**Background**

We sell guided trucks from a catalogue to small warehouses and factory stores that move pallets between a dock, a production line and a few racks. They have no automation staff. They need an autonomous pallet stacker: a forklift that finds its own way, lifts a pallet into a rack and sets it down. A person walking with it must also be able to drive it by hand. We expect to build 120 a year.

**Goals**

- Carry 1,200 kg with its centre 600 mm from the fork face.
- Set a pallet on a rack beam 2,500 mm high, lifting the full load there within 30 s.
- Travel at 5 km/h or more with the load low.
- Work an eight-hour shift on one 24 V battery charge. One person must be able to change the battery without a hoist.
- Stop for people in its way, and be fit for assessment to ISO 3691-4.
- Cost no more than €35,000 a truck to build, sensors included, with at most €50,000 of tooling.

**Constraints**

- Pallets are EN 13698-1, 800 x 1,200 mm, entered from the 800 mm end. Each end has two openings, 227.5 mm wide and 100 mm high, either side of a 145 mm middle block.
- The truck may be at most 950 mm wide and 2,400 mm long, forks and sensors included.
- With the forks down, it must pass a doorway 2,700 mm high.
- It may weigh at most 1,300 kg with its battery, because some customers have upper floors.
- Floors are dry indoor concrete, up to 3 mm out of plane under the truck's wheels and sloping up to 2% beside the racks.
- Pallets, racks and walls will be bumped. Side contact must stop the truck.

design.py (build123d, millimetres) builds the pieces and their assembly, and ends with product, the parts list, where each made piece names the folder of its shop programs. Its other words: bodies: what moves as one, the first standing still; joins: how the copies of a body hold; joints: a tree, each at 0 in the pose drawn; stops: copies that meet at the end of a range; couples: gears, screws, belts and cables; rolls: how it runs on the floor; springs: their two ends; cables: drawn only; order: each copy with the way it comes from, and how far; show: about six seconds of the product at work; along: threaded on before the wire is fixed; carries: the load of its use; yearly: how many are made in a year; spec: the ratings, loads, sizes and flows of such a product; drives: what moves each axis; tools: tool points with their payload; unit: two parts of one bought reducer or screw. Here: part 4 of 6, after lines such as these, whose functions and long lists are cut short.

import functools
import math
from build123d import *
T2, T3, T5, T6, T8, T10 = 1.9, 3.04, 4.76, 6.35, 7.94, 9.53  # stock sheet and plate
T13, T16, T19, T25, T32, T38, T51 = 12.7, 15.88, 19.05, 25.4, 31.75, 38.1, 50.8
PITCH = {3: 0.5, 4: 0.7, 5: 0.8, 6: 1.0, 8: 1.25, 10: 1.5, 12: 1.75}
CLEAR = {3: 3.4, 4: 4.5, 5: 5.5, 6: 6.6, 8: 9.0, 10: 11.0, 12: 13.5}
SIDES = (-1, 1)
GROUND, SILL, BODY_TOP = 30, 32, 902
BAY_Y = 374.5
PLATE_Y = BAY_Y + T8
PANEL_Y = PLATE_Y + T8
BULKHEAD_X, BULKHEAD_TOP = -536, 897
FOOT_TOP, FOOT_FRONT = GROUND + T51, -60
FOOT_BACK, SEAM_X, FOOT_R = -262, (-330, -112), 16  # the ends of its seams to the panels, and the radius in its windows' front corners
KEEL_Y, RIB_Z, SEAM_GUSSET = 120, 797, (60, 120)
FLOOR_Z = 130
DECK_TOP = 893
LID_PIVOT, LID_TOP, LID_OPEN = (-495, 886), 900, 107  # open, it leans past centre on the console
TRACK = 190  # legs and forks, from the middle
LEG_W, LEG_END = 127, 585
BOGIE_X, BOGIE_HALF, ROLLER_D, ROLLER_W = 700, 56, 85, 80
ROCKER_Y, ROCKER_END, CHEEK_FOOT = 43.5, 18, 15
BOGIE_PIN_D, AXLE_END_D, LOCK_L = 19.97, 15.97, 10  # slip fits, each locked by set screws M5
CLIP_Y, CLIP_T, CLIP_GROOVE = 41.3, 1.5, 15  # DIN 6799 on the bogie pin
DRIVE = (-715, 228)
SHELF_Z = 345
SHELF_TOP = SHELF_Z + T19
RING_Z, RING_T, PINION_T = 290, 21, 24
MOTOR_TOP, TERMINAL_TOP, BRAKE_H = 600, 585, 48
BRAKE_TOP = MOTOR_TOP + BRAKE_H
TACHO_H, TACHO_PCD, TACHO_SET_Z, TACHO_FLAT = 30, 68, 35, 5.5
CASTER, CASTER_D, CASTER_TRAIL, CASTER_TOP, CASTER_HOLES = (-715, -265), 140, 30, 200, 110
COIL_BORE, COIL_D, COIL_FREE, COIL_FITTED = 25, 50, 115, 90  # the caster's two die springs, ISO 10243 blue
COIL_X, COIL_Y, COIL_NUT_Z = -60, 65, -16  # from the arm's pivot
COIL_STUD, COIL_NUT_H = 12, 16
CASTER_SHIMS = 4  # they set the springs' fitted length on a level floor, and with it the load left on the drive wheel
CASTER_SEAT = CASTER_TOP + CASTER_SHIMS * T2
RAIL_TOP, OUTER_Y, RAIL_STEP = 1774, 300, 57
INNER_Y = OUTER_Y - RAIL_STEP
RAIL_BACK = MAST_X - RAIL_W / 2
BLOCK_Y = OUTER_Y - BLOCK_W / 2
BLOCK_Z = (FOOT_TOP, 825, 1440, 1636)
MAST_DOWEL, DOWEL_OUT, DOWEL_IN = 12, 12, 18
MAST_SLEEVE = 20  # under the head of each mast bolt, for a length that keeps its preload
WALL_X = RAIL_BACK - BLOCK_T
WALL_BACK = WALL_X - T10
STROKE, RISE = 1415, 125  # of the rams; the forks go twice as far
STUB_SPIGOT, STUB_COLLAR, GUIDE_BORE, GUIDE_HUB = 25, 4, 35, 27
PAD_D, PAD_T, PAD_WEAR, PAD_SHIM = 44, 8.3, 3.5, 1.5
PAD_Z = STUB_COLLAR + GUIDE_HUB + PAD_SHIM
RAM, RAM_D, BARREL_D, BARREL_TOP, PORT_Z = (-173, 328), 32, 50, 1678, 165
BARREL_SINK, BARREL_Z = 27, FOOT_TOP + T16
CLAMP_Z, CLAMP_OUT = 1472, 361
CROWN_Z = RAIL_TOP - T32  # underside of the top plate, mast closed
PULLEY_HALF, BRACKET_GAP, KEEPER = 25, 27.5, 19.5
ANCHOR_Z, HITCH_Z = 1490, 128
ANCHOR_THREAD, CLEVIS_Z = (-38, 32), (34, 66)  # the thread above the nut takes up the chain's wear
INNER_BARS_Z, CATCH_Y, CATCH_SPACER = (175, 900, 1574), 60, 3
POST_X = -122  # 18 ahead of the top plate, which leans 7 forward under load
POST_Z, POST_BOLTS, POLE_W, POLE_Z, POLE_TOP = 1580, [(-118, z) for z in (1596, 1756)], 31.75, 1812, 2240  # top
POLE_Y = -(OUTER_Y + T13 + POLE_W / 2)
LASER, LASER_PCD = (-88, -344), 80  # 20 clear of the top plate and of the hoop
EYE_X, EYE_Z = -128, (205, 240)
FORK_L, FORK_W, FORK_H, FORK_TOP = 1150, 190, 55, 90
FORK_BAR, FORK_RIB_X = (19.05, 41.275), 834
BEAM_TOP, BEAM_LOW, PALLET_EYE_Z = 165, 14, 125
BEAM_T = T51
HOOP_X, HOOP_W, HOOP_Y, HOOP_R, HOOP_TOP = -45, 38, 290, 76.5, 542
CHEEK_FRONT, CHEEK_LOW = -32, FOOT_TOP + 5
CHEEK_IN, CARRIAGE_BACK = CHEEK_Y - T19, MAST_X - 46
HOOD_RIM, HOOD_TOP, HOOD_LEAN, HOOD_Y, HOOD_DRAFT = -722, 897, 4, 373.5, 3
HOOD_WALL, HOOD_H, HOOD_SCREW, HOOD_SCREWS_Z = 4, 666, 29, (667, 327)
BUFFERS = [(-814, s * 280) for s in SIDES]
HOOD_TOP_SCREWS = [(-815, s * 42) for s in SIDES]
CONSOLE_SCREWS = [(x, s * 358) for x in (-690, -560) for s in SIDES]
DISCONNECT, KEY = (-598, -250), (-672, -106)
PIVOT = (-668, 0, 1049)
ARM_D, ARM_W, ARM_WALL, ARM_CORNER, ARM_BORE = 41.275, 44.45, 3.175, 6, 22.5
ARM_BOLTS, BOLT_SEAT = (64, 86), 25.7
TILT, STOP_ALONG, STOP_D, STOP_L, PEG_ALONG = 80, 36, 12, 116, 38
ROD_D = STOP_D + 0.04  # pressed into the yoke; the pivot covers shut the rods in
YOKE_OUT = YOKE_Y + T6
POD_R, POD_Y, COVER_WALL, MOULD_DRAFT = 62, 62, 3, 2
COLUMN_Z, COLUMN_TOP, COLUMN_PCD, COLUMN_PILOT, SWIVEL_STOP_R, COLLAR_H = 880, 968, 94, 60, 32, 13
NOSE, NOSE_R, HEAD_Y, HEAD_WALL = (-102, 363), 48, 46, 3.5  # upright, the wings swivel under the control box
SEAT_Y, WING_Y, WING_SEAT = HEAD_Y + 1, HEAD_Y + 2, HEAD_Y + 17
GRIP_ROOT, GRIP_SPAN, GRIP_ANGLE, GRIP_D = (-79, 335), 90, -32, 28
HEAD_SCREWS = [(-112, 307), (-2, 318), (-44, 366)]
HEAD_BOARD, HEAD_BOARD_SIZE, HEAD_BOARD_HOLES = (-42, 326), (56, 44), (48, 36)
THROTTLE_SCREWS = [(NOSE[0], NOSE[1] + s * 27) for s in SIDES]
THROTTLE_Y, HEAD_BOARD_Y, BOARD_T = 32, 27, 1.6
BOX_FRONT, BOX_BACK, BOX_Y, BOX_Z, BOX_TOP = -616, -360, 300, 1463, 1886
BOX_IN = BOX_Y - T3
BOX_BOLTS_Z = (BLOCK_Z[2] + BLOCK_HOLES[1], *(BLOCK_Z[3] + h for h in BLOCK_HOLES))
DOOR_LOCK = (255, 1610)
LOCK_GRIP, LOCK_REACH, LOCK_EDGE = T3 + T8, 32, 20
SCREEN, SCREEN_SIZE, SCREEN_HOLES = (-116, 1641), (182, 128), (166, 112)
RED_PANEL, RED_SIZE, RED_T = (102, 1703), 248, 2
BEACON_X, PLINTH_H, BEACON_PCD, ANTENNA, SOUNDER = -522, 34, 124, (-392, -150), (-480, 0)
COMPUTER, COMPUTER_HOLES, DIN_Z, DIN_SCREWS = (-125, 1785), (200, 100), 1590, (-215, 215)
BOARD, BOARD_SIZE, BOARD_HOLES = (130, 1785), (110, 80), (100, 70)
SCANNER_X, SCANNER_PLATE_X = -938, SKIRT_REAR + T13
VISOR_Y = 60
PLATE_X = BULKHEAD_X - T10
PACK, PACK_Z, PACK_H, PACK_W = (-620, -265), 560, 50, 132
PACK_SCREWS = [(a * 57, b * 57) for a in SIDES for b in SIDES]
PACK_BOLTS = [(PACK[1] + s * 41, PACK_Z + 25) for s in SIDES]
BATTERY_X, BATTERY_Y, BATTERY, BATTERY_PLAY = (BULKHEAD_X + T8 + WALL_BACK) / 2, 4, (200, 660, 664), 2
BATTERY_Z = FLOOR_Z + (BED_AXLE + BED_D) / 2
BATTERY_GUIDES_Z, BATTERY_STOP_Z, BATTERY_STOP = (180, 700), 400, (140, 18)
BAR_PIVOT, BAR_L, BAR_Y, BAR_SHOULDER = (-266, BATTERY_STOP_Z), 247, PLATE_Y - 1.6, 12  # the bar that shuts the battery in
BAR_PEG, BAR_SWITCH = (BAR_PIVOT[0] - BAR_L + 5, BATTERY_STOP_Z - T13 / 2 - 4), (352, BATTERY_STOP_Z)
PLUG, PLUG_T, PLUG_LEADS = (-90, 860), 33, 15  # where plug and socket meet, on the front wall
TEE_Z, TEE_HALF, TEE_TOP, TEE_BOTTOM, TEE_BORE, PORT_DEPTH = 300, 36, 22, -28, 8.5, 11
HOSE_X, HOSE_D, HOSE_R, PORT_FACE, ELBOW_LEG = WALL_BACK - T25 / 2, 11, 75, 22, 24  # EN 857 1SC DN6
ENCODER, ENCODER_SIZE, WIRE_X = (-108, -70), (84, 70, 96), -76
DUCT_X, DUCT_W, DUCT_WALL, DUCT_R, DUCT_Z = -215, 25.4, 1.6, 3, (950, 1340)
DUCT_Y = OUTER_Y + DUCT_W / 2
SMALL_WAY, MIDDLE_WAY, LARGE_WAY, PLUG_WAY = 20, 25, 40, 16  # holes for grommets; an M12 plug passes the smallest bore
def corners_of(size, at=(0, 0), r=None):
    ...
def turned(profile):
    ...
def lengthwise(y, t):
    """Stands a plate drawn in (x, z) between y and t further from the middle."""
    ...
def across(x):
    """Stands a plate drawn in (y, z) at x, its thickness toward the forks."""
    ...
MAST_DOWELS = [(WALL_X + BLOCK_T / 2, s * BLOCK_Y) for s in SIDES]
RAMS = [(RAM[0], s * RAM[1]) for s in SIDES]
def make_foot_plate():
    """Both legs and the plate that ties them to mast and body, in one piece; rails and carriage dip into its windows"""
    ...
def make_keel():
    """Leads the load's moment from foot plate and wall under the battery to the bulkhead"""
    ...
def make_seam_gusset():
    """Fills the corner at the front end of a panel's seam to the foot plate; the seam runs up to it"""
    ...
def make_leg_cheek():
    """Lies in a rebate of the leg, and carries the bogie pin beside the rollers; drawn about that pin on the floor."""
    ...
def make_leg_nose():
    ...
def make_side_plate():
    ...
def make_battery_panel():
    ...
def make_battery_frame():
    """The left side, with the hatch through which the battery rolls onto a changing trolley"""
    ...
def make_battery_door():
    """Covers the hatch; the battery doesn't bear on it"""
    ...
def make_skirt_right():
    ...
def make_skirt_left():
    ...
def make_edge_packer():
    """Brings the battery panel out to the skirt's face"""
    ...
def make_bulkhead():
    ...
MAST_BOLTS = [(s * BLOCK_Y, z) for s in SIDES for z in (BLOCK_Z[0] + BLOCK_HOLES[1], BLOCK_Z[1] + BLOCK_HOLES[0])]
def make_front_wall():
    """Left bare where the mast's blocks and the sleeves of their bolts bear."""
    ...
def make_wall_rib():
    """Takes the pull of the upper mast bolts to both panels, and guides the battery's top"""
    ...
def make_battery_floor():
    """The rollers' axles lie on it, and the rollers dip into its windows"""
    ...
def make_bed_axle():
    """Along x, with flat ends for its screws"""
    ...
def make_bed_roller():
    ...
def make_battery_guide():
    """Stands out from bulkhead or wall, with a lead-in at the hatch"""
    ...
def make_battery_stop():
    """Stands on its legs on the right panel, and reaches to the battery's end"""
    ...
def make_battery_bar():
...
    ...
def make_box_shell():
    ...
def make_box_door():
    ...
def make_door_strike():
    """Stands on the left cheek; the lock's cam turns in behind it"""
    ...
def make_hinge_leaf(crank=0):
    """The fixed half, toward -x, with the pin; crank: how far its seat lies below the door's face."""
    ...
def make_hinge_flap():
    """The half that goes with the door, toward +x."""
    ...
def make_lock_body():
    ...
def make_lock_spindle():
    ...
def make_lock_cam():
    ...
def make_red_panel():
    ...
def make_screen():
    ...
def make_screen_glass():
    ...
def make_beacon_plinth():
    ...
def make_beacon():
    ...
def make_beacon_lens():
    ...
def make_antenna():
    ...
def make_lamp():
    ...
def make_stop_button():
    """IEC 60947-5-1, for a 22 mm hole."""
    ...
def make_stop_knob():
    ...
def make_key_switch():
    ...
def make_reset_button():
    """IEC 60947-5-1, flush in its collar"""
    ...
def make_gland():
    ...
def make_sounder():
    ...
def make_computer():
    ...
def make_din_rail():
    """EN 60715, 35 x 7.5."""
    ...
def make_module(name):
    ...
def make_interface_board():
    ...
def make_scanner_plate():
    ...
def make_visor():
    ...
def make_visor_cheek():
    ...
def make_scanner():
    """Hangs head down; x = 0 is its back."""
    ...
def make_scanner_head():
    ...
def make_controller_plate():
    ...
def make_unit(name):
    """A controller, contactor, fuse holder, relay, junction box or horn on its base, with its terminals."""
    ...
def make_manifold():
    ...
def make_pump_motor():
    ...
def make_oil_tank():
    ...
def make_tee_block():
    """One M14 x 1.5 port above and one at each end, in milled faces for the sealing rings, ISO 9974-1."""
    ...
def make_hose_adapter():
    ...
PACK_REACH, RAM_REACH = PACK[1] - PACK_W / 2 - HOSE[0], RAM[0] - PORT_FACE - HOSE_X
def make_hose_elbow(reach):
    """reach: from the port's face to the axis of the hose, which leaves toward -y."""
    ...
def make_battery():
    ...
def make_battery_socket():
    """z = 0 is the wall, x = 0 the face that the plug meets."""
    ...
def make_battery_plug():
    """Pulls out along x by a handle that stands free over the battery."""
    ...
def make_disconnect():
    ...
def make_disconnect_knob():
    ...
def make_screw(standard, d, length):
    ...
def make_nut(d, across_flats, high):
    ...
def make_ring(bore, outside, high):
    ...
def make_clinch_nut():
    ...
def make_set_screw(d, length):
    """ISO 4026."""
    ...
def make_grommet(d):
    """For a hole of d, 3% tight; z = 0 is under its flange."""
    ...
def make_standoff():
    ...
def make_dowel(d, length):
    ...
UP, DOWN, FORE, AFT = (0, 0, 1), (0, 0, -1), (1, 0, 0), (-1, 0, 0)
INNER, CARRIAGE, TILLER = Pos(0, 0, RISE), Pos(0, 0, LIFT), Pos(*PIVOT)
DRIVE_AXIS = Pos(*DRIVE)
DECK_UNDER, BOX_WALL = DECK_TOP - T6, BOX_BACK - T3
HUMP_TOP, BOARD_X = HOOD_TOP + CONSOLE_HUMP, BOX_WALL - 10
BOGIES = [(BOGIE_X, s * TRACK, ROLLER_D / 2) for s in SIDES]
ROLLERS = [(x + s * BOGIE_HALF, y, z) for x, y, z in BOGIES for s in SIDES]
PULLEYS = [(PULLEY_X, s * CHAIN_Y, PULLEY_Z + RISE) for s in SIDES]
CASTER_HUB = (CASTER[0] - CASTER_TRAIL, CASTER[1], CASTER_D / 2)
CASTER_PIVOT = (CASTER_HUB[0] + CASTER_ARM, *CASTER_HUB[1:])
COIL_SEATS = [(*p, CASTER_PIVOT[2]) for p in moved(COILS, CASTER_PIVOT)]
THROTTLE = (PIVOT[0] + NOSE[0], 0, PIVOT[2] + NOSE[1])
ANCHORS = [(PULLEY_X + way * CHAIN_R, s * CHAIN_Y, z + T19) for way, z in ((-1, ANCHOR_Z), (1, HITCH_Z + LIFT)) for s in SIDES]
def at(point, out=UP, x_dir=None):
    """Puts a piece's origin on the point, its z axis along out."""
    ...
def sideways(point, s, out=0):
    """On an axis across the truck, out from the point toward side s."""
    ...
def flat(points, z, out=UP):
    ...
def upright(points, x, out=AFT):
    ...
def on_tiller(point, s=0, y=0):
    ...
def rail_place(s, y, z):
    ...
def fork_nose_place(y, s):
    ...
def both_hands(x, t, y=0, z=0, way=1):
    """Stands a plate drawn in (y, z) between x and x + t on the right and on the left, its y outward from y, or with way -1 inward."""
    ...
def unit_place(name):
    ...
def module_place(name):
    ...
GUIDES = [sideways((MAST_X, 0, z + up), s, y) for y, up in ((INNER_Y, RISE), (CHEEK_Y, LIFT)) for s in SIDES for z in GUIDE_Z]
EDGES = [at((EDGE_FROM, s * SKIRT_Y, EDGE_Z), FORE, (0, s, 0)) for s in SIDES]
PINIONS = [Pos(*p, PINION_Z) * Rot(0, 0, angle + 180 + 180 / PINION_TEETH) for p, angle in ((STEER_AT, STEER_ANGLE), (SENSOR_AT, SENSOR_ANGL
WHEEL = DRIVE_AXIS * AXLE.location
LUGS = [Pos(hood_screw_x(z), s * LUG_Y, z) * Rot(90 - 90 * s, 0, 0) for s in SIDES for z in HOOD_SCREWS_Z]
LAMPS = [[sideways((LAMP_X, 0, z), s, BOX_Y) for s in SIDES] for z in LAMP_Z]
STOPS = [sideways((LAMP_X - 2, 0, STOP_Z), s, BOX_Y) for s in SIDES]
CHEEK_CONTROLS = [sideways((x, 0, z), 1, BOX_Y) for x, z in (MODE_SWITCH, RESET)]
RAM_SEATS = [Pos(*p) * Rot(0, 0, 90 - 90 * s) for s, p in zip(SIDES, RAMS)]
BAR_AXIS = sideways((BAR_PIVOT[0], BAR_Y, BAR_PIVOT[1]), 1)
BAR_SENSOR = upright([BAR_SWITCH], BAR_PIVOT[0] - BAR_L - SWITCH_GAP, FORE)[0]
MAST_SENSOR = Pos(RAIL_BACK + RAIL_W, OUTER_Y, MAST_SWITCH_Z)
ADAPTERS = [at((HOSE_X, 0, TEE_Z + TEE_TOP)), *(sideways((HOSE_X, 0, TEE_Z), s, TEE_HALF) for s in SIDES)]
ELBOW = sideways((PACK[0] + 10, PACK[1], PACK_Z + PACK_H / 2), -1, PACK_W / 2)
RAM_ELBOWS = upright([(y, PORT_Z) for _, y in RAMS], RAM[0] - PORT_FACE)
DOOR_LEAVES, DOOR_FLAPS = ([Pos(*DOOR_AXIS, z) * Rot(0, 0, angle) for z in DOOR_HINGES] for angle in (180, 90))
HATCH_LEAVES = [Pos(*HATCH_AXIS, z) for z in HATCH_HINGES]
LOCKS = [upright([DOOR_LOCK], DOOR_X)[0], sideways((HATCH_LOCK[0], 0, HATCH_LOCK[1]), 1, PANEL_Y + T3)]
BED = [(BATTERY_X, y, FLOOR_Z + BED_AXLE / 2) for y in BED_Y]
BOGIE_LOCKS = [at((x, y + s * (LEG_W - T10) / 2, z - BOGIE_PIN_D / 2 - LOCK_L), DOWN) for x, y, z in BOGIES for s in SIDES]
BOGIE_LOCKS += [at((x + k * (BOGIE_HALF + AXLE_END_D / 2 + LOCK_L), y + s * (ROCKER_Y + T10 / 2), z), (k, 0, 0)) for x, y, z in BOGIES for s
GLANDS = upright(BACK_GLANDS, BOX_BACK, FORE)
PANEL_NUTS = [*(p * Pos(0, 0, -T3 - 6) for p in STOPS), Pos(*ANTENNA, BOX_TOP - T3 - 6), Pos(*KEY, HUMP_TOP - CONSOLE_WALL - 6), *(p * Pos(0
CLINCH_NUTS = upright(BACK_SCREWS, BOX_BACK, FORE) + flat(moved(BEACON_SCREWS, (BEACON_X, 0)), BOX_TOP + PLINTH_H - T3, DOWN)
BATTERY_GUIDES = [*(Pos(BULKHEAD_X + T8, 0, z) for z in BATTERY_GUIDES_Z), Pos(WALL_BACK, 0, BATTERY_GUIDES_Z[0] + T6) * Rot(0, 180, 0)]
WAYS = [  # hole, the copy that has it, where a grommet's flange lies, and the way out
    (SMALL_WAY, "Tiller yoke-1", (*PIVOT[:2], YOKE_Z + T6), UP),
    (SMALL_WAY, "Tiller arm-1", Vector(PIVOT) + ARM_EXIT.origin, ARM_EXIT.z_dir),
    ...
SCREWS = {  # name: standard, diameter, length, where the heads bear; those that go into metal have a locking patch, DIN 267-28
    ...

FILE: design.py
    "Cover screw": ("ISO7380", 6, 12, [on_tiller((0, 0), s, YOKE_OUT + COVER_WALL + 0.8) for s in SIDES]),
    "Head bolt": ("ISO4762", 6, 60, [on_tiller(p, -1, BOLT_SEAT) for p in HEAD_BOLTS]),
    "Head screw": ("TAPPING", 3.9, 16, [on_tiller(p, -1, HEAD_WALL) for p in HEAD_SCREWS]),
    "Grip screw": ("TAPPING", 4.8, 19, [on_tiller(p, -s, HEAD_WALL - SEAT_Y) for s in SIDES for p in GRIP_ENDS]),
    "Throttle screw": ("TAPPING", 2.9, 9.5, [on_tiller(p, -1, 3 - THROTTLE_Y) for p in THROTTLE_SCREWS]),
    "Tiller board screw": ("TAPPING", 2.9, 9.5, [on_tiller(p, -1, BOARD_T - HEAD_BOARD_Y) for p in corners_of(HEAD_BOARD_HOLES, HEAD_BOARD)]),
    "Wing screw": ("ISO4762", 4, 16, [on_tiller(NOSE, s, WING_SEAT) for s in SIDES]),
    "Box bolt": ("ISO4762", 12, 16, upright([(s * BLOCK_Y, z) for s in SIDES for z in BOX_BOLTS_Z], WALL_X - T3)),
    "Lamp screw": ("ISO7380", 3, 8, [sideways((x, 0, z), s, BOX_Y + 5) for s in SIDES for x, z in LAMP_SCREWS]),
    "Beacon screw": ("ISO7380", 5, 10, flat(moved(BEACON_SCREWS, (BEACON_X, 0)), BOX_TOP + PLINTH_H + 4)),
    "Sounder screw": ("ISO7380", 3, 6, flat(SOUNDER_SCREWS, BOX_Z - 3, DOWN)),
    "Computer screw": ("ISO7380", 5, 10, upright(BACK_SCREWS[:4], BOX_WALL - 3)),
    "Rail screw": ("ISO7380", 5, 8, upright(BACK_SCREWS[4:], BOX_WALL - 1)),
    "Board screw": ("ISO7380", 3, 6, upright(corners_of(BOARD_HOLES, BOARD), BOARD_X - BOARD_T)),
    "Screen screw": ("ISO7380", 4, 8, upright(corners_of(SCREEN_HOLES, SCREEN), BOX_FRONT, FORE)),
}


def screws(name):
    standard, d, length, places = SCREWS[name]
    return [place * make_screw(standard, d, length) for place in places]


def each(piece, places):
    return [place * piece for place in places]


def grommets(size):
    return each(make_grommet(size), [at(point, out) for d, _, point, out in WAYS if d == size])


if __name__ == "__main__":
    roller_bearings = [sideways(p, s, ROLLER_W / 2 - 14) for p in ROLLERS for s in SIDES]
    pulley_bearings = [sideways(p, s, PULLEY_RIB) for p in PULLEYS for s in SIDES]
    column_bearings = flat([PIVOT[:2]], COLUMN_Z) + flat([PIVOT[:2]], COLUMN_TOP - 12)
    assembly = Compound(children=[
        Pos(0, 0, GROUND) * make_foot_plate(),  # Foot plate-1
        *each(make_keel(), [lengthwise(s * KEEL_Y, T19) for s in SIDES]),  # Keel
        *each(make_seam_gusset(), both_hands(SEAM_X[1] - T13, T13, PLATE_Y, FOOT_TOP, -1)),  # Seam gusset
        *each(make_leg_cheek(), [Pos(BOGIE_X, s * TRACK) * lengthwise(k * (LEG_W / 2 - T10), T10) for s in SIDES for k in SIDES]),  # Leg cheek
        *each(make_leg_nose(), [Pos(0, s * TRACK) for s in SIDES]),  # Leg nose
        *each(make_side_plate(), [lengthwise(s * BAY_Y, T8) for s in SIDES]),  # Side plate
        lengthwise(-PLATE_Y, T8) * make_battery_panel(),  # Battery panel-1
        lengthwise(PLATE_Y, T8) * make_battery_frame(),  # Battery frame-1
        lengthwise(PANEL_Y, T3) * make_battery_door(),  # Battery door-1
        *each(make_hinge_leaf(T3), HATCH_LEAVES),  # Hatch hinge leaf
        *each(make_hinge_flap(), HATCH_LEAVES),  # Hatch hinge flap
        *screws("Hatch screw"),  # Hatch screw
        *each(make_edge_packer(), [lengthwise(s * PANEL_Y, T5) for s in SIDES]),  # Edge packer
        Pos() * make_skirt_right(),  # Skirt right-1
        Pos() * make_skirt_left(),  # Skirt left-1
        across(BULKHEAD_X) * make_bulkhead(),  # Bulkhead-1
        across(WALL_BACK) * make_front_wall(),  # Front wall-1
        Pos(WALL_BACK, 0, RIB_Z) * make_wall_rib(),  # Wall rib-1
        Pos(0, 0, FLOOR_Z - T6) * make_battery_floor(),  # Battery floor-1
        *each(make_bed_axle(), [Pos(*p) for p in BED]),  # Bed axle
        *each(make_bed_roller(), [at(p, FORE) for p in BED]),  # Bed roller
        *screws("Bed screw"),  # Bed screw
        *each(make_battery_guide(), BATTERY_GUIDES),  # Battery guide
        Pos(BATTERY_X, -PLATE_Y, BATTERY_STOP_Z) * make_battery_stop(),  # Battery stop-1
        Pos(BAR_PIVOT[0], BAR_Y, BAR_PIVOT[1] - T13 / 2) * make_battery_bar(),  # Battery bar-1
        BAR_AXIS * make_bar_screw(),  # Bar screw-1
        *each(make_ring(8.4, 16, 1.6), [BAR_AXIS * Pos(0, 0, y - BAR_Y) for y in (BAR_Y, PANEL_Y)]),  # Bar washer
        BAR_AXIS * Pos(0, 0, BAR_SHOULDER - 0.5) * make_ring(8.4, 16, 0.5),  # Wave washer-1
        sideways((BAR_PEG[0], PANEL_Y - 20, BAR_PEG[1]), 1) * make_dowel(8, 20),  # Bar peg-1
        BAR_SENSOR * make_bar_switch(),  # Bar switch-1
        *each(make_nut(18, 24, 4), upright([BAR_SWITCH], BULKHEAD_X) + upright([BAR_SWITCH], BULKHEAD_X + T8, FORE)),  # Switch nut
        Pos(0, 0, SHELF_Z) * make_drive_shelf(),  # Drive shelf-1
        Pos(*CASTER, CASTER_SEAT) * make_caster_bracket(),  # Caster bracket-1
        Pos(0, 0, DECK_UNDER) * make_deck(),  # Deck-1
        *each(make_cover_lug(), LUGS),  # Cover lug
        Pos() * make_battery_lid(),  # Battery lid-1
        *each(make_lid_spacer(), [sideways((LID_PIVOT[0], 0, LID_PIVOT[1]), s, PLATE_Y - 8.75) for s in SIDES]),  # Lid spacer
        *screws("Lid screw"),  # Lid screw
        *each(make_edge_rail(), EDGES),  # Edge rail
        *each(make_contact_edge(), EDGES),  # Contact edge
        *screws("Edge screw"),  # Edge screw
        *grommets(SMALL_WAY),  # Round grommet
        *grommets(MIDDLE_WAY),  # Wall grommet
        *grommets(LARGE_WAY),  # Large grommet

        *each(make_rocker(), [sideways(p, s, ROCKER_Y) for p in BOGIES for s in SIDES]),  # Rocker
        *each(make_bogie_pin(), [sideways(p, 1) for p in BOGIES]),  # Bogie pin
        *each(make_bogie_clip(), [sideways(p, -1, s * (CLIP_Y + CLIP_T / 2 + 0.02) - CLIP_T / 2) for p in BOGIES for s in SIDES]),  # Bogie clip
        *each(make_ring(20.05, 23, 9.5), [sideways(p, s, ROCKER_Y) for p in BOGIES for s in SIDES]),  # Rocker bush
        *each(make_roller_axle(), [sideways(p, 1) for p in ROLLERS]),  # Roller axle
        *each(make_set_screw(5, LOCK_L), BOGIE_LOCKS),  # Bogie screw
        *each(make_load_roller(), [sideways(p, 1) for p in ROLLERS]),  # Load roller

        *each(make_roller_spacer(), [sideways(p, s, ROLLER_W / 2) for p in ROLLERS for s in SIDES]),  # Roller spacer
        *each(make_ring(20, 28.6, 14), roller_bearings),  # Roller bearing inner
        *each(make_ring(28.66, 47, 14), roller_bearings),  # Roller bearing outer

        *each(make_caster_shim(), [Pos(*CASTER, CASTER_TOP + k * T2) for k in range(CASTER_SHIMS)]),  # Caster shim
        Pos(*CASTER, CASTER_TOP) * make_caster_plate(),  # Caster plate-1
        Pos(*CASTER_PIVOT) * make_caster_fork(),  # Caster fork-1
        Pos(*CASTER_PIVOT) * make_caster_arm(),  # Caster arm-1
        *each(make_ring(COIL_BORE, COIL_D, COIL_FITTED), [Pos(*p) for p in COIL_SEATS]),  # Caster spring
        *each(make_caster_nut(), [Pos(x, y, z + COIL_NUT_Z) for x, y, z in COIL_SEATS]),  # Caster nut
        sideways(CASTER_HUB, 1) * make_caster_wheel(),  # Caster wheel-1
        *screws("Caster bolt"),  # Caster bolt
        DRIVE_AXIS * make_gearbox_case(),  # Gearbox case-1
        DRIVE_AXIS * make_gearbox_input(),  # Gearbox input-1
        DRIVE_AXIS * LAY.location * make_lay_shaft(),  # Lay shaft-1
        WHEEL * make_wheel_shaft(),  # Wheel shaft-1
        WHEEL * make_wheel_hub(),  # Wheel hub-1
        WHEEL * make_drive_tyre(),  # Drive tyre-1
        *each(make_nut(12, 18, 10.8), [WHEEL * Pos(*p, 6 - 10.8) for p in WHEEL_STUDS]),  # Wheel nut
        Pos(*DRIVE, RING_Z) * make_ring_gear(),  # Ring gear-1
        DRIVE_AXIS * Pos(*RING_DOWEL, RING_Z - 10) * make_dowel(8, 20),  # Ring dowel-1
        DRIVE_AXIS * make_slew_inner(),  # Slew inner-1
        DRIVE_AXIS * make_slew_outer(),  # Slew outer-1
        DRIVE_AXIS * make_traction_motor(),  # Traction motor-1
        DRIVE_AXIS * make_traction_rotor(),  # Traction rotor-1
        Pos(*DRIVE, MOTOR_TOP) * make_brake(),  # Brake-1
        Pos(*DRIVE, MOTOR_TOP) * make_brake_disc(),  # Brake disc-1
        Pos(*DRIVE, BRAKE_TOP) * make_speed_encoder(),  # Speed encoder-1
        Pos(*DRIVE, BRAKE_TOP) * make_speed_encoder_hub(),  # Speed encoder hub-1
        *screws("Speed encoder screw"),  # Speed encoder screw
        *screws("Motor bolt"),  # Motor bolt
        *screws("Brake screw"),  # Brake screw
        *screws("Slew bolt"),  # Slew bolt
        Pos(*STEER_AT, SHELF_TOP) * make_steering_gearmotor(),  # Steering gearmotor-1
        PINIONS[0] * Pos(0, 0, -PINION_Z) * make_keyed_shaft(*STEER_KEY, 6),  # Steering shaft-1
        PINIONS[0] * make_steering_pinion(),  # Steering pinion-1
        Pos(*SENSOR_AT, SHELF_TOP) * make_steering_encoder(),  # Steering encoder-1
        PINIONS[1] * Pos(0, 0, -PINION_Z) * make_keyed_shaft(*SENSOR_KEY, 6),  # Encoder shaft-1
        PINIONS[1] * make_sensor_pinion(),  # Sensor pinion-1
        *each(make_ring(6.4, 28, 2), flat([STEER_AT, SENSOR_AT], PINION_Z - 2)),  # Pinion washer
        *screws("Pinion screw"),  # Pinion screw
        *screws("Steering screw"),  # Steering screw

        rail_place(-1, OUTER_Y, 0) * make_outer_rail_right(),  # Outer rail right-1
        rail_place(1, OUTER_Y, 0) * make_outer_rail_left(),  # Outer rail left-1
        *each(make_mast_block(), [Pos(WALL_X, s * BLOCK_Y, z) for z in BLOCK_Z for s in SIDES]),  # Mast block
        *each(make_outer_crossbar(), [Pos(WALL_X, 0, z) for z in BLOCK_Z[:3]]),  # Outer crossbar
        Pos(0, 0, ANCHOR_Z) * make_anchor_plate(),  # Anchor plate-1
        *each(make_cylinder_clamp(), [Pos(0, 0, CLAMP_Z) * p for p in RAM_SEATS]),  # Cylinder clamp
        *each(make_mast_foot(), [Pos(0, 0, FOOT_TOP) * p for p in RAM_SEATS]),  # Mast foot
        Pos(DUCT_X, DUCT_Y, DUCT_Z[0]) * make_cable_duct(),  # Cable duct-1
        *each(make_tube_grommet(), [at((DUCT_X, DUCT_Y, DUCT_Z[0]), DOWN, FORE), Pos(DUCT_X, DUCT_Y, DUCT_Z[1]), at((POST_X, POLE_Y, POLE_Z), DOWN, FORE)]),  # Tube grommet
        *each(make_ring(13, 25, MAST_SLEEVE), upright(MAST_BOLTS, WALL_BACK)),  # Mast sleeve
        *screws("Mast bolt"),  # Mast bolt
        *each(make_dowel(MAST_DOWEL, DOWEL_IN + DOWEL_OUT), flat(MAST_DOWELS, FOOT_TOP - DOWEL_IN)),  # Mast dowel
        *each(make_barrel(), [Pos(*p, BARREL_Z) for p in RAMS]),  # Barrel
        *each(make_ram(), [Pos(*p, RAM_FOOT + RISE) for p in RAMS]),  # Ram
        *screws("Barrel screw"),  # Barrel screw
        *screws("Ram screw"),  # Ram screw
        *each(make_sign_plate(), [Pos(RAM[0], 0, CLAMP_Z + T13 / 2) * lengthwise(s * CLAMP_OUT, T2) for s in SIDES]),  # Sign plate
        *screws("Sign screw"),  # Sign screw
        *each(make_inner_rail(), [rail_place(s, INNER_Y, RISE) for s in SIDES]),  # Inner rail
        *each(make_inner_crossbar(), [INNER * Pos(0, 0, z) * across(RAIL_BACK - T10) for z in INNER_BARS_Z]),  # Inner crossbar
        *each(make_ring(8.4, 14, CATCH_SPACER), [p * Pos(0, 0, -CATCH_SPACER) for p in SCREWS["Catch screw"][3]]),  # Catch spacer
        *screws("Catch screw"),  # Catch screw
        INNER * Pos(0, 0, CROWN_Z) * make_top_plate(),  # Top plate-1
        *each(make_crown_gusset(), both_hands(RAIL_BACK - T25, T25, z=RISE)),  # Crown gusset
        *each(make_pulley_bracket(), [Pos(x, y, z) * lengthwise(s * BRACKET_GAP, T13) for x, y, z in PULLEYS for s in SIDES]),  # Pulley bracket
        *each(make_chain_pulley(), [sideways(p, s) for s, p in zip(SIDES, PULLEYS)]),  # Chain pulley
        *each(make_pulley_pin(), [sideways(p, s) for s, p in zip(SIDES, PULLEYS)]),  # Pulley pin
        *each(make_pulley_spacer(), [sideways(p, s, PULLEY_HALF) for p in PULLEYS for s in SIDES]),  # Pulley spacer
        *each(turned(PULLEY_INNER), pulley_bearings),  # Pulley bearing inner
        *each(turned(PULLEY_OUTER), pulley_bearings),  # Pulley bearing outer
        *each(make_ring(6.4, 18, 1.6), [p * Pos(0, 0, -1.6) for p in SCREWS["Keeper screw"][3]]),  # Keeper washer
        *screws("Keeper screw"),  # Keeper screw
        *each(make_roller_stub(), GUIDES),  # Roller stub
        *each(turned(GUIDE_INNER), [p * Pos(0, 0, STUB_COLLAR) for p in GUIDES]),  # Guide roller inner
        *each(turned(GUIDE_OUTER), [p * Pos(0, 0, STUB_COLLAR) for p in GUIDES]),  # Guide roller
        *each(make_ring(CLEAR[6], PAD_D, PAD_SHIM), [p * Pos(0, 0, PAD_Z - PAD_SHIM) for p in GUIDES]),  # Pad shim
        *each(make_side_pad(), [p * Pos(0, 0, PAD_Z) for p in GUIDES]),  # Side pad
        *screws("Pad screw"),  # Pad screw
        *each(make_chain_anchor(), [Pos(*p) for p in ANCHORS]),  # Chain anchor
        *each(make_nut(12, 18, 10.8), [Pos(x, y, z + dz) for x, y, z in ANCHORS for dz in (0, -T19 - 10.8)]),  # Anchor nut
        across(WALL_X - T2) * make_mast_guard(),  # Mast guard-1
        *screws("Guard screw"),  # Guard screw
        *each(make_rear_photocell(), [Pos(EYE_X, s * (OUTER_Y + 17) - 17) for s in SIDES]),  # Rear photocell
        *screws("Photocell screw"),  # Photocell screw
        MAST_SENSOR * make_mast_switch(),  # Mast switch-1
        *screws("Mast switch screw"),  # Mast switch screw
        Pos(*ENCODER, FOOT_TOP) * make_height_encoder(),  # Height encoder-1
        *screws("Encoder screw"),  # Encoder screw
        lengthwise(-OUTER_Y, T13) * make_laser_post(),  # Laser post-1
        Pos(POST_X, POLE_Y, POLE_Z) * make_laser_pole(),  # Laser pole-1
        Pos(*LASER, POLE_TOP) * make_laser_plate(),  # Laser plate-1
        Pos(*LASER, POLE_TOP + T6) * make_navigation_laser(),  # Navigation laser-1
        *screws("Post screw"),  # Post screw
        *screws("Pole screw"),  # Pole screw
        *screws("Laser screw"),  # Laser screw
        Pos() * make_cable_shield(),  # Cable shield-1
        *screws("Shield screw"),  # Shield screw

        CARRIAGE * across(-BEAM_T) * make_carriage_beam(),  # Carriage beam-1
        *each(make_fork(), [CARRIAGE * Pos(0, s * TRACK, FORK_TOP) for s in SIDES]),  # Fork
        *each(make_fork_bar(), [CARRIAGE * Pos(0, s * TRACK + k * (FORK_W / 2 - T5 - FORK_BAR[0] / 2), FORK_TOP - FORK_H) for s in SIDES for k in SIDES]),  # Fork bar
        *each(make_fork_nose(), [fork_nose_place(s * TRACK, k) for s in SIDES for k in SIDES]),  # Fork nose
        *each(make_fork_rib(), [CARRIAGE * Pos(0, s * TRACK, FORK_TOP) * across(FORK_RIB_X) for s in SIDES]),  # Fork rib
        *each(make_carriage_cheek(), [CARRIAGE * lengthwise(s * CHEEK_IN, T19) for s in SIDES]),  # Carriage cheek
        *each(make_cheek_gusset(), [CARRIAGE * lengthwise(s * (CHEEK_IN - T32), T32) for s in SIDES]),  # Cheek gusset
        CARRIAGE * Pos(HOOP_X, 0) * make_hoop(),  # Hoop-1
        CARRIAGE * across(CHEEK_FRONT - T10) * make_carriage_tie(),  # Carriage tie-1
        CARRIAGE * Pos(0, 0, HITCH_Z) * make_anchor_bar(),  # Anchor bar-1
        CARRIAGE * at((0, 0, PALLET_EYE_Z), FORE) * make_pallet_photocell(),  # Pallet photocell-1
        CARRIAGE * at((-BEAM_T, 0, PALLET_EYE_Z), AFT) * make_nut(18, 24, 4),  # Photocell nut-1
        CARRIAGE * upright([WIRE_EYE], CHEEK_FRONT - T10)[0] * make_wire_eye(),  # Wire eye-1

        Pos(*PACK, PACK_Z) * make_manifold(),  # Manifold-1
        Pos(*PACK, PACK_Z) * make_pump_motor(),  # Pump motor-1
        Pos(*PACK, PACK_Z) * make_oil_tank(),  # Oil tank-1
        *screws("Pack screw"),  # Pack screw
        *screws("Pack bolt"),  # Pack bolt
        ELBOW * make_hose_elbow(PACK_REACH),  # Hose elbow-1
        *each(make_hose_elbow(RAM_REACH), RAM_ELBOWS),  # Ram elbow
        Pos(WALL_BACK, 0, TEE_Z) * make_tee_block(),  # Tee block-1
        *screws("Tee screw"),  # Tee screw
        *each(make_hose_adapter(), ADAPTERS),  # Hose adapter
        across(PLATE_X) * make_controller_plate(),  # Controller plate-1
        unit_place("Drive controller") * make_unit("Drive controller"),  # Drive controller-1
        unit_place("Steering controller") * make_unit("Steering controller"),  # Steering controller-1
        unit_place("Main contactor") * make_unit("Main contactor"),  # Main contactor-1
        unit_place("Drive contactor") * make_unit("Drive contactor"),  # Drive contactor-1
        unit_place("Steering fuse") * make_unit("Steering fuse"),  # Steering fuse-1
        unit_place("Safety relay") * make_unit("Safety relay"),  # Safety relay-1
        unit_place("Fuse holder") * make_unit("Fuse holder"),  # Fuse holder-1
        unit_place("Horn") * make_unit("Horn"),  # Horn-1
        unit_place("Junction box") * make_unit("Junction box"),  # Junction box-1
        *screws("Controller screw"),  # Controller screw
        *screws("Unit screw"),  # Unit screw
        *screws("Plate screw"),  # Plate screw
        Pos(BATTERY_X, BATTERY_Y, BATTERY_Z) * make_battery(),  # Battery-1
        upright([PLUG], WALL_BACK)[0] * make_battery_socket(),  # Battery socket-1
        upright([PLUG], WALL_BACK)[0] * make_battery_plug(),  # Battery plug-1
        *screws("Plug screw"),  # Plug screw
        Pos(*DISCONNECT, DECK_UNDER) * make_disconnect(),  # Disconnect-1
        Pos(*DISCONNECT, DECK_UNDER) * make_disconnect_knob(),  # Disconnect knob-1
        *screws("Disconnect screw"),  # Disconnect screw

        across(SCANNER_PLATE_X) * make_scanner_plate(),  # Scanner plate-1
        Pos() * make_visor(),  # Visor-1
        *each(make_visor_cheek(), [lengthwise(s * (VISOR_Y - T3), T3) for s in SIDES]),  # Visor cheek
        Pos(SCANNER_PLATE_X, 0) * make_scanner(),  # Scanner-1
        Pos(SCANNER_X - 8, 0) * make_scanner_head(),  # Scanner head-1
        *screws("Scanner screw"),  # Scanner screw
        *screws("Scanner bolt"),  # Scanner bolt
        HOOD.location * make_hood(),  # Hood-1
        *screws("Hood screw"),  # Hood screw
        *each(make_hood_pad(), flat(HOOD_TOP_SCREWS, HOOD_TOP)),  # Hood pad
        *screws("Hood top screw"),  # Hood top screw
        *each(make_buffer(), flat(BUFFERS, HOOD_TOP)),  # Buffer
        Pos(0, 0, HOOD_TOP) * make_console(),  # Console-1
        *each(make_ring(5.3, 12, HOOD_WALL), flat(CONSOLE_SCREWS, DECK_TOP)),  # Console spacer
        *screws("Console screw"),  # Console screw
        Pos(*KEY, HUMP_TOP) * make_key_switch(),  # Key switch-1

        Pos(*PIVOT[:2], DECK_TOP) * make_tiller_column(),  # Tiller column-1
        *each(make_ring(25, 32, 12), column_bearings),  # Column bearing inner
        *each(make_ring(32.06, 47, 12), column_bearings),  # Column bearing outer
        Pos(*PIVOT[:2], YOKE_Z) * make_tiller_shaft(),  # Tiller shaft-1
        Pos(*PIVOT[:2], COLUMN_Z - 1.25) * make_ring(23.9, 31, 1.2),  # Circlip-1
        Pos(*PIVOT[:2], DECK_UNDER) * make_tiller_sensor(),  # Tiller sensor-1
        Pos(*PIVOT[:2], DECK_UNDER) * make_tiller_sensor_hub(),  # Tiller sensor hub-1
        *each(make_set_screw(4, 6), [at((PIVOT[0] - 15.99, 0, DECK_UNDER + SET_SCREW_Z), AFT), at((DRIVE[0] - TACHO_FLAT - 6, DRIVE[1], BRAKE_TOP + TACHO_SET_Z), AFT)]),  # Set screw
        Pos(PIVOT[0] + SWIVEL_STOP_R, 0, YOKE_Z - 12) * make_dowel(STOP_D, 24),  # Swivel peg-1
        *screws("Column screw"),  # Column screw
        *screws("Sensor screw"),  # Sensor screw
        TILLER * make_tiller_yoke(),  # Tiller yoke-1
        *screws("Yoke screw"),  # Yoke screw
        *each(make_dowel(ROD_D, STOP_L), [on_tiller(p, 1, -STOP_L / 2) for p in STOP_RODS]),  # Stop rod
        TILLER * make_tiller_arm(),  # Tiller arm-1
        on_tiller((0, 0), 1) * make_tiller_hub(),  # Tiller hub-1
        *each(make_ring(12.03, 16, BUSH_L), [on_tiller((0, 0), s, HUB_END - BUSH_L) for s in SIDES]),  # Tiller bush
        on_tiller((0, 0), 1) * make_tiller_pin(),  # Tiller pin-1
        on_tiller(on_arm(PEG_ALONG), 1, -ARM_W / 2 - T6 + 1) * make_dowel(8, 60),  # Spring peg-1
        TILLER * lengthwise(-ARM_W / 2, T6) * make_tilt_cam(),  # Tilt cam-1
        TILLER * make_tilt_switch(),  # Tilt switch-1
        *screws("Switch screw"),  # Switch screw
        TILLER * make_tiller_spring(),  # Tiller spring-1
        on_tiller((0, 0), -1, -HUB_END) * make_spring_mandrel(),  # Spring mandrel-1
        TILLER * make_pivot_cover_right(),  # Pivot cover right-1
        TILLER * make_pivot_cover_left(),  # Pivot cover left-1
        *each(make_cover_sleeve(), [on_tiller((0, 0), s, YOKE_OUT) for s in SIDES]),  # Cover sleeve
        *screws("Cover screw"),  # Cover screw
        TILLER * make_head_right(),  # Head right-1
        TILLER * make_head_left(),  # Head left-1
        Pos(*THROTTLE) * make_throttle_unit(),  # Throttle unit-1
        Pos(*THROTTLE) * make_throttle_shaft(),  # Throttle shaft-1
        Pos(*THROTTLE) * make_wing_right(),  # Wing right-1
        Pos(*THROTTLE) * make_wing_left(),  # Wing left-1
        TILLER * BUTTON.location * make_belly_button(),  # Belly button-1
        TILLER * BUTTON.location * make_belly_plunger(),  # Belly plunger-1
        *each(make_grip(), [on_tiller(GRIP_ROOT) * Pos(0, s * SEAT_Y) * Rot(0, -GRIP_ANGLE, 0) * Rot(90 - 90 * s, 0, 0) for s in SIDES]),  # Grip
        *screws("Grip screw"),  # Grip screw
        TILLER * KEYPAD * make_keypad(),  # Keypad-1
        on_tiller(HEAD_BOARD, -1, -HEAD_BOARD_Y) * make_tiller_board(),  # Tiller board-1
        *each(make_nut(6, 10, 5.2), [on_tiller(p, 1, BOLT_SEAT) for p in HEAD_BOLTS]),  # Head nut
        *screws("Head bolt"),  # Head bolt
        *screws("Head screw"),  # Head screw
        *screws("Throttle screw"),  # Throttle screw
        *screws("Tiller board screw"),  # Tiller board screw
        *screws("Wing screw"),  # Wing screw

        Pos() * make_box_side_right(),  # Box side right-1
        Pos() * make_box_side_left(),  # Box side left-1
        *each(make_ear_rim(), [lengthwise(s * (BOX_IN - 26), 26) for s in SIDES]),  # Ear rim
        Pos() * make_box_shell(),  # Box shell-1
        Pos(BEACON_X, 0, BOX_TOP) * make_beacon_plinth(),  # Beacon plinth-1
        *each(make_clinch_nut(), CLINCH_NUTS),  # Clinch nut
        *screws("Box bolt"),  # Box bolt
        across(DOOR_X) * make_box_door(),  # Box door-1

        *each(make_hinge_leaf(), DOOR_LEAVES),  # Door hinge leaf
        *each(make_hinge_flap(), DOOR_FLAPS),  # Door hinge flap
        *screws("Hinge screw"),  # Hinge screw
        Pos(0, 0, DOOR_LOCK[1]) * across(DOOR_X + LOCK_GRIP - T3 - 0.05) * make_door_strike(),  # Door strike-1
        *each(make_lock_body(), LOCKS),  # Lock body
        *each(make_lock_spindle(), LOCKS),  # Lock spindle
        *each(make_lock_cam(), LOCKS),  # Lock cam
        *screws("Lock screw"),  # Lock screw
        Pos(0, *RED_PANEL) * across(DOOR_X - RED_T) * make_red_panel(),  # Red panel-1
        Pos(0, *SCREEN) * across(DOOR_X) * make_screen(),  # Screen-1
        Pos(0, *SCREEN) * across(DOOR_X - 7.5) * make_screen_glass(),  # Screen glass-1
        *screws("Screen screw"),  # Screen screw
        Pos(BEACON_X, 0, BOX_TOP + PLINTH_H) * make_beacon(),  # Beacon-1
        Pos(BEACON_X, 0, BOX_TOP + PLINTH_H) * make_beacon_lens(),  # Beacon lens-1
        *screws("Beacon screw"),  # Beacon screw
        Pos(*ANTENNA, BOX_TOP) * make_antenna(),  # Antenna-1
        *each(make_lamp(), LAMPS[0]),  # Amber lamp
        *each(make_lamp(), LAMPS[1]),  # Red lamp
        *screws("Lamp screw"),  # Lamp screw
        *each(make_stop_button(), STOPS),  # Stop button
        *each(make_stop_knob(), STOPS),  # Stop knob
        CHEEK_CONTROLS[0] * make_key_switch(),  # Mode switch-1
        CHEEK_CONTROLS[1] * make_reset_button(),  # Reset button-1
        *each(make_gland(), GLANDS),  # Gland
        *each(make_nut(22, 27, 6), PANEL_NUTS),  # Panel nut
        at((*SOUNDER, BOX_Z), DOWN, FORE) * make_sounder(),  # Sounder-1
        *screws("Sounder screw"),  # Sounder screw
        upright([COMPUTER], BOX_WALL)[0] * make_computer(),  # Computer-1
        *screws("Computer screw"),  # Computer screw
        upright([(0, DIN_Z)], BOX_WALL)[0] * make_din_rail(),  # DIN rail-1
        *screws("Rail screw"),  # Rail screw
        module_place("Safety controller") * make_module("Safety controller"),  # Safety controller-1
        module_place("Converter") * make_module("Converter"),  # Converter-1
        module_place("Radio") * make_module("Radio"),  # Radio-1
        module_place("Terminal strip") * make_module("Terminal strip"),  # Terminal strip-1
        *each(make_standoff(), upright(corners_of(BOARD_HOLES, BOARD), BOX_WALL)),  # Standoff
        upright([BOARD], BOARD_X)[0] * make_interface_board(),  # Interface board-1
        *screws("Board screw"),  # Board screw
    ])


# ---------------------------------------------------------------- product
YELLOW, BLACK, RED = "#e3cb1c paint", "#1b1b1d paint", "#c8202e paint"
BLACK_PLASTIC, GREY_PLASTIC, ZINC = "#1d1d1f plastic", "#8d9093 plastic", "zinc steel"
S235, S355, C45, FREE_CUTTING = "mild steel S235", "structural steel S355", "steel C45", "free-cutting steel 11SMnPb30"
ALUMINIUM, SHEET_ALUMINIUM, EXTRUDED = "aluminium 6061-T6", "aluminium 5052-H32", "aluminium 6063-T6"


def made(material, finish, *names):
    return {name: {"folder": name.lower().replace(" ", "_"), "material": material, "finish": finish} for name in names}


def bought(what, **parts):
    """One unit; each part is (grams, finish, material) and its threads."""
    return {name.replace("_", " "): {"bought": what, "grams": grams, "finish": finish, "material": material, **({"threads": threads} if threads else {})}
            for name, (grams, finish, material, *threads) in parts.items()}


def thread(d, start, end, male=False, pitch=None):
    return {"male": male, "d": d, "pitch": pitch or PITCH[d], "from": list(start), "to": list(end)}


def threads(d, points, z0, z1, male=False):
    return [thread(d, (*p, z0), (*p, z1), male) for p in points]


def copies(name, *numbers):
    """The names of copies 1 to n, or of those from the first number to the second."""
    first, last = (1, len(SCREWS[name][3])) if not numbers else (1, *numbers)[-2:]
    return [f"{name}-{k}" for k in range(first, last + 1)]


def one(*names):
    return [f"{name}-1" for name in names]


def pair(name, k):
    """Copies 2k - 1 and 2k."""
    return copies(name, 2 * k - 1, 2 * k)


GEARBOX, STEERING = "helical bevel drive gearbox 24:1, oil-filled, with taper bearings and lip seal", "steering servo motor 24 V 300 W 2700 rpm, geared 40:1, with encoder"
PIECES = {
    **made(S355, YELLOW, "Foot plate", "Leg cheek", "Leg nose", "Drive shelf", "Front wall", "Wall rib", "Keel", "Seam gusset", "Battery panel", "Battery frame"),
    **made(S235, YELLOW, "Side plate", "Battery door", "Edge packer", "Skirt right", "Skirt left", "Bulkhead",
           "Battery floor", "Battery guide", "Battery stop", "Caster bracket", "Deck", "Cover lug"),
    **made(S355, BLACK, "Outer rail right", "Outer rail left", "Mast block", "Mast foot", "Outer crossbar", "Anchor plate", "Inner rail", "Inner crossbar", "Top plate", "Crown gusset", "Pulley bracket",
           "Tiller yoke"),
    **made(S235, BLACK, "Cylinder clamp", "Cable duct", "Mast guard", "Laser post", "Cable shield", "Hood pad", "Scanner plate", "Visor", "Visor cheek",
           "Box side right", "Box side left", "Ear rim", "Box shell", "Beacon plinth", "Box door", "Door strike"),
    **made(SHEET_ALUMINIUM, "#2b2b2e paint", "Battery lid"),
    **made(S235, "white paint", "Sign plate"),
    **made(S355, RED, "Carriage beam", "Fork", "Fork bar", "Fork nose", "Fork rib", "Carriage cheek", "Cheek gusset", "Hoop", "Carriage tie", "Anchor bar"),
    **made(S235, YELLOW, "Tiller arm", "Tiller hub", "Tilt cam"),
    **made(S355, ZINC, "Rocker", "Caster shim", "Battery bar"),
    **made(S355, "steel", "Roller stub"),
    **made(C45, ZINC, "Bogie pin", "Roller axle", "Pulley pin", "Tiller shaft", "Tiller pin"),
    **made("alloy steel 42CrMo4", ZINC, "Chain pulley"),  # bar bought tempered to 300 HB
    **made(C45, "blackened steel", "Ring gear", "Steering pinion"),
    **made(FREE_CUTTING, ZINC, "Roller spacer", "Pulley spacer", "Tee block"),
    **made("phosphor bronze", "bronze", "Side pad"),
    **made("acetal (POM)", BLACK_PLASTIC, "Sensor pinion", "Lid spacer", "Spring mandrel"),
    **made(ALUMINIUM, "aluminium", "Tiller column"),
    **made(SHEET_ALUMINIUM, "aluminium", "Controller plate", "Laser plate"),
    **made(EXTRUDED, "aluminium", "Laser pole", "Edge rail"),
    **made("HDPE", BLACK_PLASTIC, "Hood", "Console"),
    **made("PA6-GF30", BLACK_PLASTIC, "Head right", "Head left"),
    **made("PA12", BLACK_PLASTIC, "Grip", "Pivot cover right", "Pivot cover left"),
    **made("PA12", GREY_PLASTIC, "Wing right", "Wing left"),
    **made("PA12", "#d8301f plastic", "Belly button"),
    **made("acrylic", "#d82a22 plastic", "Red panel"),
    **made("FR4", "green", "Interface board", "Tiller board"),
    **{name: {"bought": f"{standard} {'' if standard == 'TAPPING' else 'M'}{d}x{length}", **({"finish": "blackened steel"} if standard == "ISO7380" else {})}
       for name, (standard, d, length, _) in SCREWS.items()},
    **{f"{name} {ring}": {"bought": f"BEARING {size}"} for name, size in (("Roller bearing", 6204), ("Column bearing", 6005)) for ring in ("inner", "outer")},
    **{name: {"bought": size} for name, size in {"Wheel nut": "ISO4032 M12", "Anchor nut": "ISO4032 M12", "Head nut": "ISO4032 M6",
                                                  "Swivel peg": "ISO2338 12x24", "Spring peg": "ISO2338 8x60", "Ring dowel": "ISO2338 8x20", "Mast dowel": "ISO2338 12x30",
                                                  "Set screw": "ISO4026 M4x6", "Bogie screw": "ISO4026 M5x10", "Clinch nut": "CLINCH M5",
                                                  "Bar peg": "ISO2338 8x20", "Bar washer": "ISO7089 M8", "Wave washer": "DIN137 M8"}.items()},
    **bought("sealed ball bearing 6305, 25 x 62 x 17, 11.6 kN static", Pulley_bearing_inner=(75, "steel", "bearing steel 100Cr6"), Pulley_bearing_outer=(155, "steel", "bearing steel 100Cr6")),
    **bought("laminated steel shim 6.6 x 44 x 1.5, leaves of 0.1", Pad_shim=(17, "steel", "steel")),
    **bought("battery roller 32 x 150 on ball bearings, 250 kg", Bed_axle=(260, ZINC, "steel"), Bed_roller=(430, ZINC, "steel")),
    **bought("screw-on hinge 38 x 50", Door_hinge_leaf=(32, BLACK, "zinc"), Door_hinge_flap=(30, BLACK, "zinc")),
    **bought("cranked screw-on hinge 38 x 50", Hatch_hinge_leaf=(46, BLACK, "zinc"), Hatch_hinge_flap=(30, BLACK, "zinc")),
    **bought("quarter-turn lock for a 22 mm hole, square key, with a detent at both ends", Lock_body=(30, BLACK, "zinc", thread(22, (0, 0, 0), (0, 0, 0.1 - LOCK_GRIP), True, 1.5)),
             Lock_spindle=(12, BLACK, "zinc", thread(5, (0, 0, -LOCK_GRIP - 3.8), (0, 0, -4)))),
    **bought("cam 32 for a quarter-turn lock", Lock_cam=(17, ZINC, "steel")),
    **bought("hardened and ground rod 12 u6 x 116, 100Cr6, 58 HRC", Stop_rod=(103, "steel", "bearing steel 100Cr6")),
    **bought("E-clip DIN 6799 15", Bogie_clip=(4, "blackened steel", "spring steel")),
    **bought("polyurethane load roller 85 x 80 on a steel core, bored for 6204", Load_roller=(1400, "#6b5a50 plastic", "steel")),
    **bought(f"sprung swivel caster 140 x 54, polyurethane, 500 kg, with lock nuts and two compression springs, each 106 N/mm and {COIL_FREE} mm free",
             Caster_plate=(1700, ZINC, "steel"), Caster_fork=(3000, ZINC, "steel", *threads(COIL_STUD, COILS, COIL_NUT_Z + 4, COIL_STUD_END, True)), Caster_arm=(1450, ZINC, "steel"),
             Caster_spring=(540, "#2c4f8a paint", "spring steel"), Caster_nut=(25, ZINC, "steel", thread(COIL_STUD, (0, 0, 0), (0, 0, -COIL_NUT_H))),
             Caster_wheel=(2600, "#6b5a50 plastic", "steel")),
    **bought(GEARBOX, Gearbox_case=(17000, "dark grey paint", "cast iron", *threads(8, MOTOR_BOLTS, RING_Z, RING_Z - 18)), Gearbox_input=(350, "steel", "steel"),
             Lay_shaft=(1500, "steel", "steel"), Wheel_shaft=(3400, "steel", "steel", *threads(12, WHEEL_STUDS, -10, 8, True))),
    **bought("drive wheel 230 x 70, polyurethane on cast iron", Wheel_hub=(4300, "dark grey paint", "cast iron"), Drive_tyre=(1350, "#6b5a50 plastic", "polyurethane")),
    **bought("sealed four-point slewing bearing 140 x 250", Slew_inner=(3400, "steel", "steel"), Slew_outer=(4500, "steel", "steel", *threads(8, SLEW_BOLTS, SHELF_Z, 316))),
    **bought("three-phase traction motor 24 V 1.3 kW at 3000 rpm, 3400 rpm and 11 N m at most, IP54, with sensor bearing and thermistor",
             Traction_motor=(12500, "aluminium", "aluminium", *threads(5, BRAKE_SCREWS, MOTOR_TOP, MOTOR_TOP - 14)), Traction_rotor=(6500, "steel", "steel")),
    **bought("spring-applied disc brake 24 V 30 W 16 N m", Brake=(3000, ZINC, "steel", *threads(4, TACHO_SCREWS, BRAKE_H, BRAKE_H - 10)), Brake_disc=(200, "dark grey", "steel")),
    **bought("hollow-shaft safety encoder 24 V, two-channel sine and cosine, PL d", Speed_encoder=(220, "aluminium", "aluminium"),
             Speed_encoder_hub=(90, "steel", "steel", thread(4, (-12, 0, TACHO_SET_Z), (-6, 0, TACHO_SET_Z)))),
    **bought(STEERING, Steering_gearmotor=(4600, "black paint", "steel"), Steering_shaft=(400, "steel", "steel", *threads(6, [(0, 0)], PINION_Z + 1, PINION_Z + 20))),
    **bought("absolute multi-turn safety encoder 24 V, two-channel, CANopen Safety, PL d", Steering_encoder=(350, "aluminium", "aluminium"), Encoder_shaft=(150, "steel", "steel", *threads(6, [(0, 0)], PINION_Z + 1, PINION_Z + 20))),
    **bought("wrapped bronze bush 20 x 23 x 9.5, lined with PTFE, runs dry", Rocker_bush=(8, "bronze", "bronze")),
    **bought("rubber grommet for square tube, 22 inside", Tube_grommet=(5, "black rubber", "rubber EPDM")),
    **bought("rubber grommet 16 x 20", Round_grommet=(1, "black rubber", "rubber EPDM")),
    **bought("rubber grommet 19 x 25", Wall_grommet=(2, "black rubber", "rubber EPDM")),
    **bought("rubber grommet 34 x 40", Large_grommet=(4, "black rubber", "rubber EPDM")),
    **bought("flanged steel spacer sleeve 6.2 x 9 x 3, flange 14", Cover_sleeve=(1, ZINC, "steel")),
    **bought("washer 6.4 x 28 x 2", Pinion_washer=(9, ZINC, "steel")),
    **bought("hardened steel spacer 13 x 25 x 20", Mast_sleeve=(56, ZINC, "steel")),
    **bought("steel spacer 8.4 x 14 x 3", Catch_spacer=(2, ZINC, "steel")),
    **bought("shoulder screw ISO 7379 8 x 12, M6, with a locking patch", Bar_screw=(12, "blackened steel", "steel", thread(6, (0, 0, 0), (0, 0, -11), True))),
    **bought("washer ISO 7093 M6", Keeper_washer=(3, ZINC, "steel")),
    **bought("single-acting hydraulic cylinder, 32 ram x 1415, 250 bar, with seals, bleed screw and burst valve",
             Barrel=(9000, BLACK, "steel", thread(12, (0, 0, 0), (0, 0, 28)), thread(14, (-PORT_FACE, 0, PORT_Z - BARREL_Z), (-10, 0, PORT_Z - BARREL_Z), pitch=1.5)),
             Ram=(10100, "chrome", "steel", thread(12, (0, 0, CROWN_Z - RAM_FOOT), (0, 0, CROWN_Z - RAM_FOOT - 24)))),
    **bought("sealed cylindrical mast roller bearing 35 x 69.2 x 34", Guide_roller_inner=(200, "steel", "steel"), Guide_roller=(500, "steel", "steel")),
    **bought("leaf chain anchor M12 for BL534", Chain_anchor=(170, ZINC, "steel", thread(12, *((0, 0, z) for z in ANCHOR_THREAD), True))),
    **bought("hydraulic manifold with gear pump 5.5 l/min, relief valve 210 bar, check valve and proportional lowering valve 24 V 1 A",
             Manifold=(3600, "aluminium", "aluminium", *(thread(10, (BULKHEAD_X - PACK[0], y - PACK[1], 25), (BULKHEAD_X - PACK[0] - 22, y - PACK[1], 25)) for y, _ in PACK_BOLTS),
                       thread(14, (10, -66, 25), (10, -52, 25), pitch=1.5), *threads(6, PACK_SCREWS, 0, 22), *threads(6, PACK_SCREWS, PACK_H, PACK_H - 22))),
    **bought("DC pump motor 24 V 2.2 kW", Pump_motor=(9500, "black paint", "steel")),
    **bought("oil tank 4 l with filler, breather and strainer, filled", Oil_tank=(3700, "white plastic", "HDPE")),
    **bought("adjustable hose elbow M14 x 1.5 with sealing ring", Hose_elbow=(70, ZINC, "steel", thread(14, (0, 0, 0), (0, 0, -9), True, 1.5))),
    **bought("long adjustable hose elbow M14 x 1.5 with sealing ring", Ram_elbow=(110, ZINC, "steel", thread(14, (0, 0, 0), (0, 0, -9), True, 1.5))),
    **bought("eye bolt M6", Wire_eye=(9, ZINC, "steel", thread(6, (0, 0, 0), (0, 0, -9), True))),
    **bought("sensor junction box 24 V with fourteen keyed M12 sockets", Junction_box=(550, "grey plastic", "PA6")),
    **bought("hose adapter M14 x 1.5 with sealing ring", Hose_adapter=(35, ZINC, "steel", thread(14, (0, 0, 0), (0, 0, -9), True, 1.5))),
    **bought("traction and pump controller 24 V, 180 A three-phase and 270 A DC, with brake, valve and contactor outputs", Drive_controller=(2300, BLACK_PLASTIC, "aluminium")),
    **bought("steering controller 24 V 50 A, two-channel, with safe torque off", Steering_controller=(900, BLACK_PLASTIC, "aluminium")),
    **bought("main contactor 24 V 350 A with mirror contact", Main_contactor=(650, "grey plastic", "PA6")),
    **bought("drive contactor 24 V 350 A with mirror contact", Drive_contactor=(650, "grey plastic", "PA6")),
    **bought("fuse holder with 250 A slow and 10 A fuses on one feed", Fuse_holder=(200, BLACK_PLASTIC, "PA6")),
    **bought("fuse holder with a 60 A fuse", Steering_fuse=(80, BLACK_PLASTIC, "PA6")),
    **bought("safety relay 24 V, force-guided, 6 A: four paths open at once, two after 1 s", Safety_relay=(300, "#e3cb1c plastic", "PA6")),
    **bought("horn 24 V 36 W", Horn=(200, ZINC, "steel")),
    **bought("lead-acid traction battery 24 V 258 Ah, twelve cells in a steel tray with a pull handle", Battery=(220000, "#26272a paint", "lead")),
    **bought("battery plug and socket 350 A, keyed, with a pull handle", Battery_socket=(320, "grey plastic", "PC"), Battery_plug=(380, "grey plastic", "PC")),
    **bought("emergency battery disconnect switch 400 A", Disconnect=(650, BLACK_PLASTIC, "PA6", *threads(6, moved(DISCONNECT_SCREWS, (-DISCONNECT[0], -DISCONNECT[1])), 0, -12)),
             Disconnect_knob=(25, "#d8301f plastic", "PA6")),
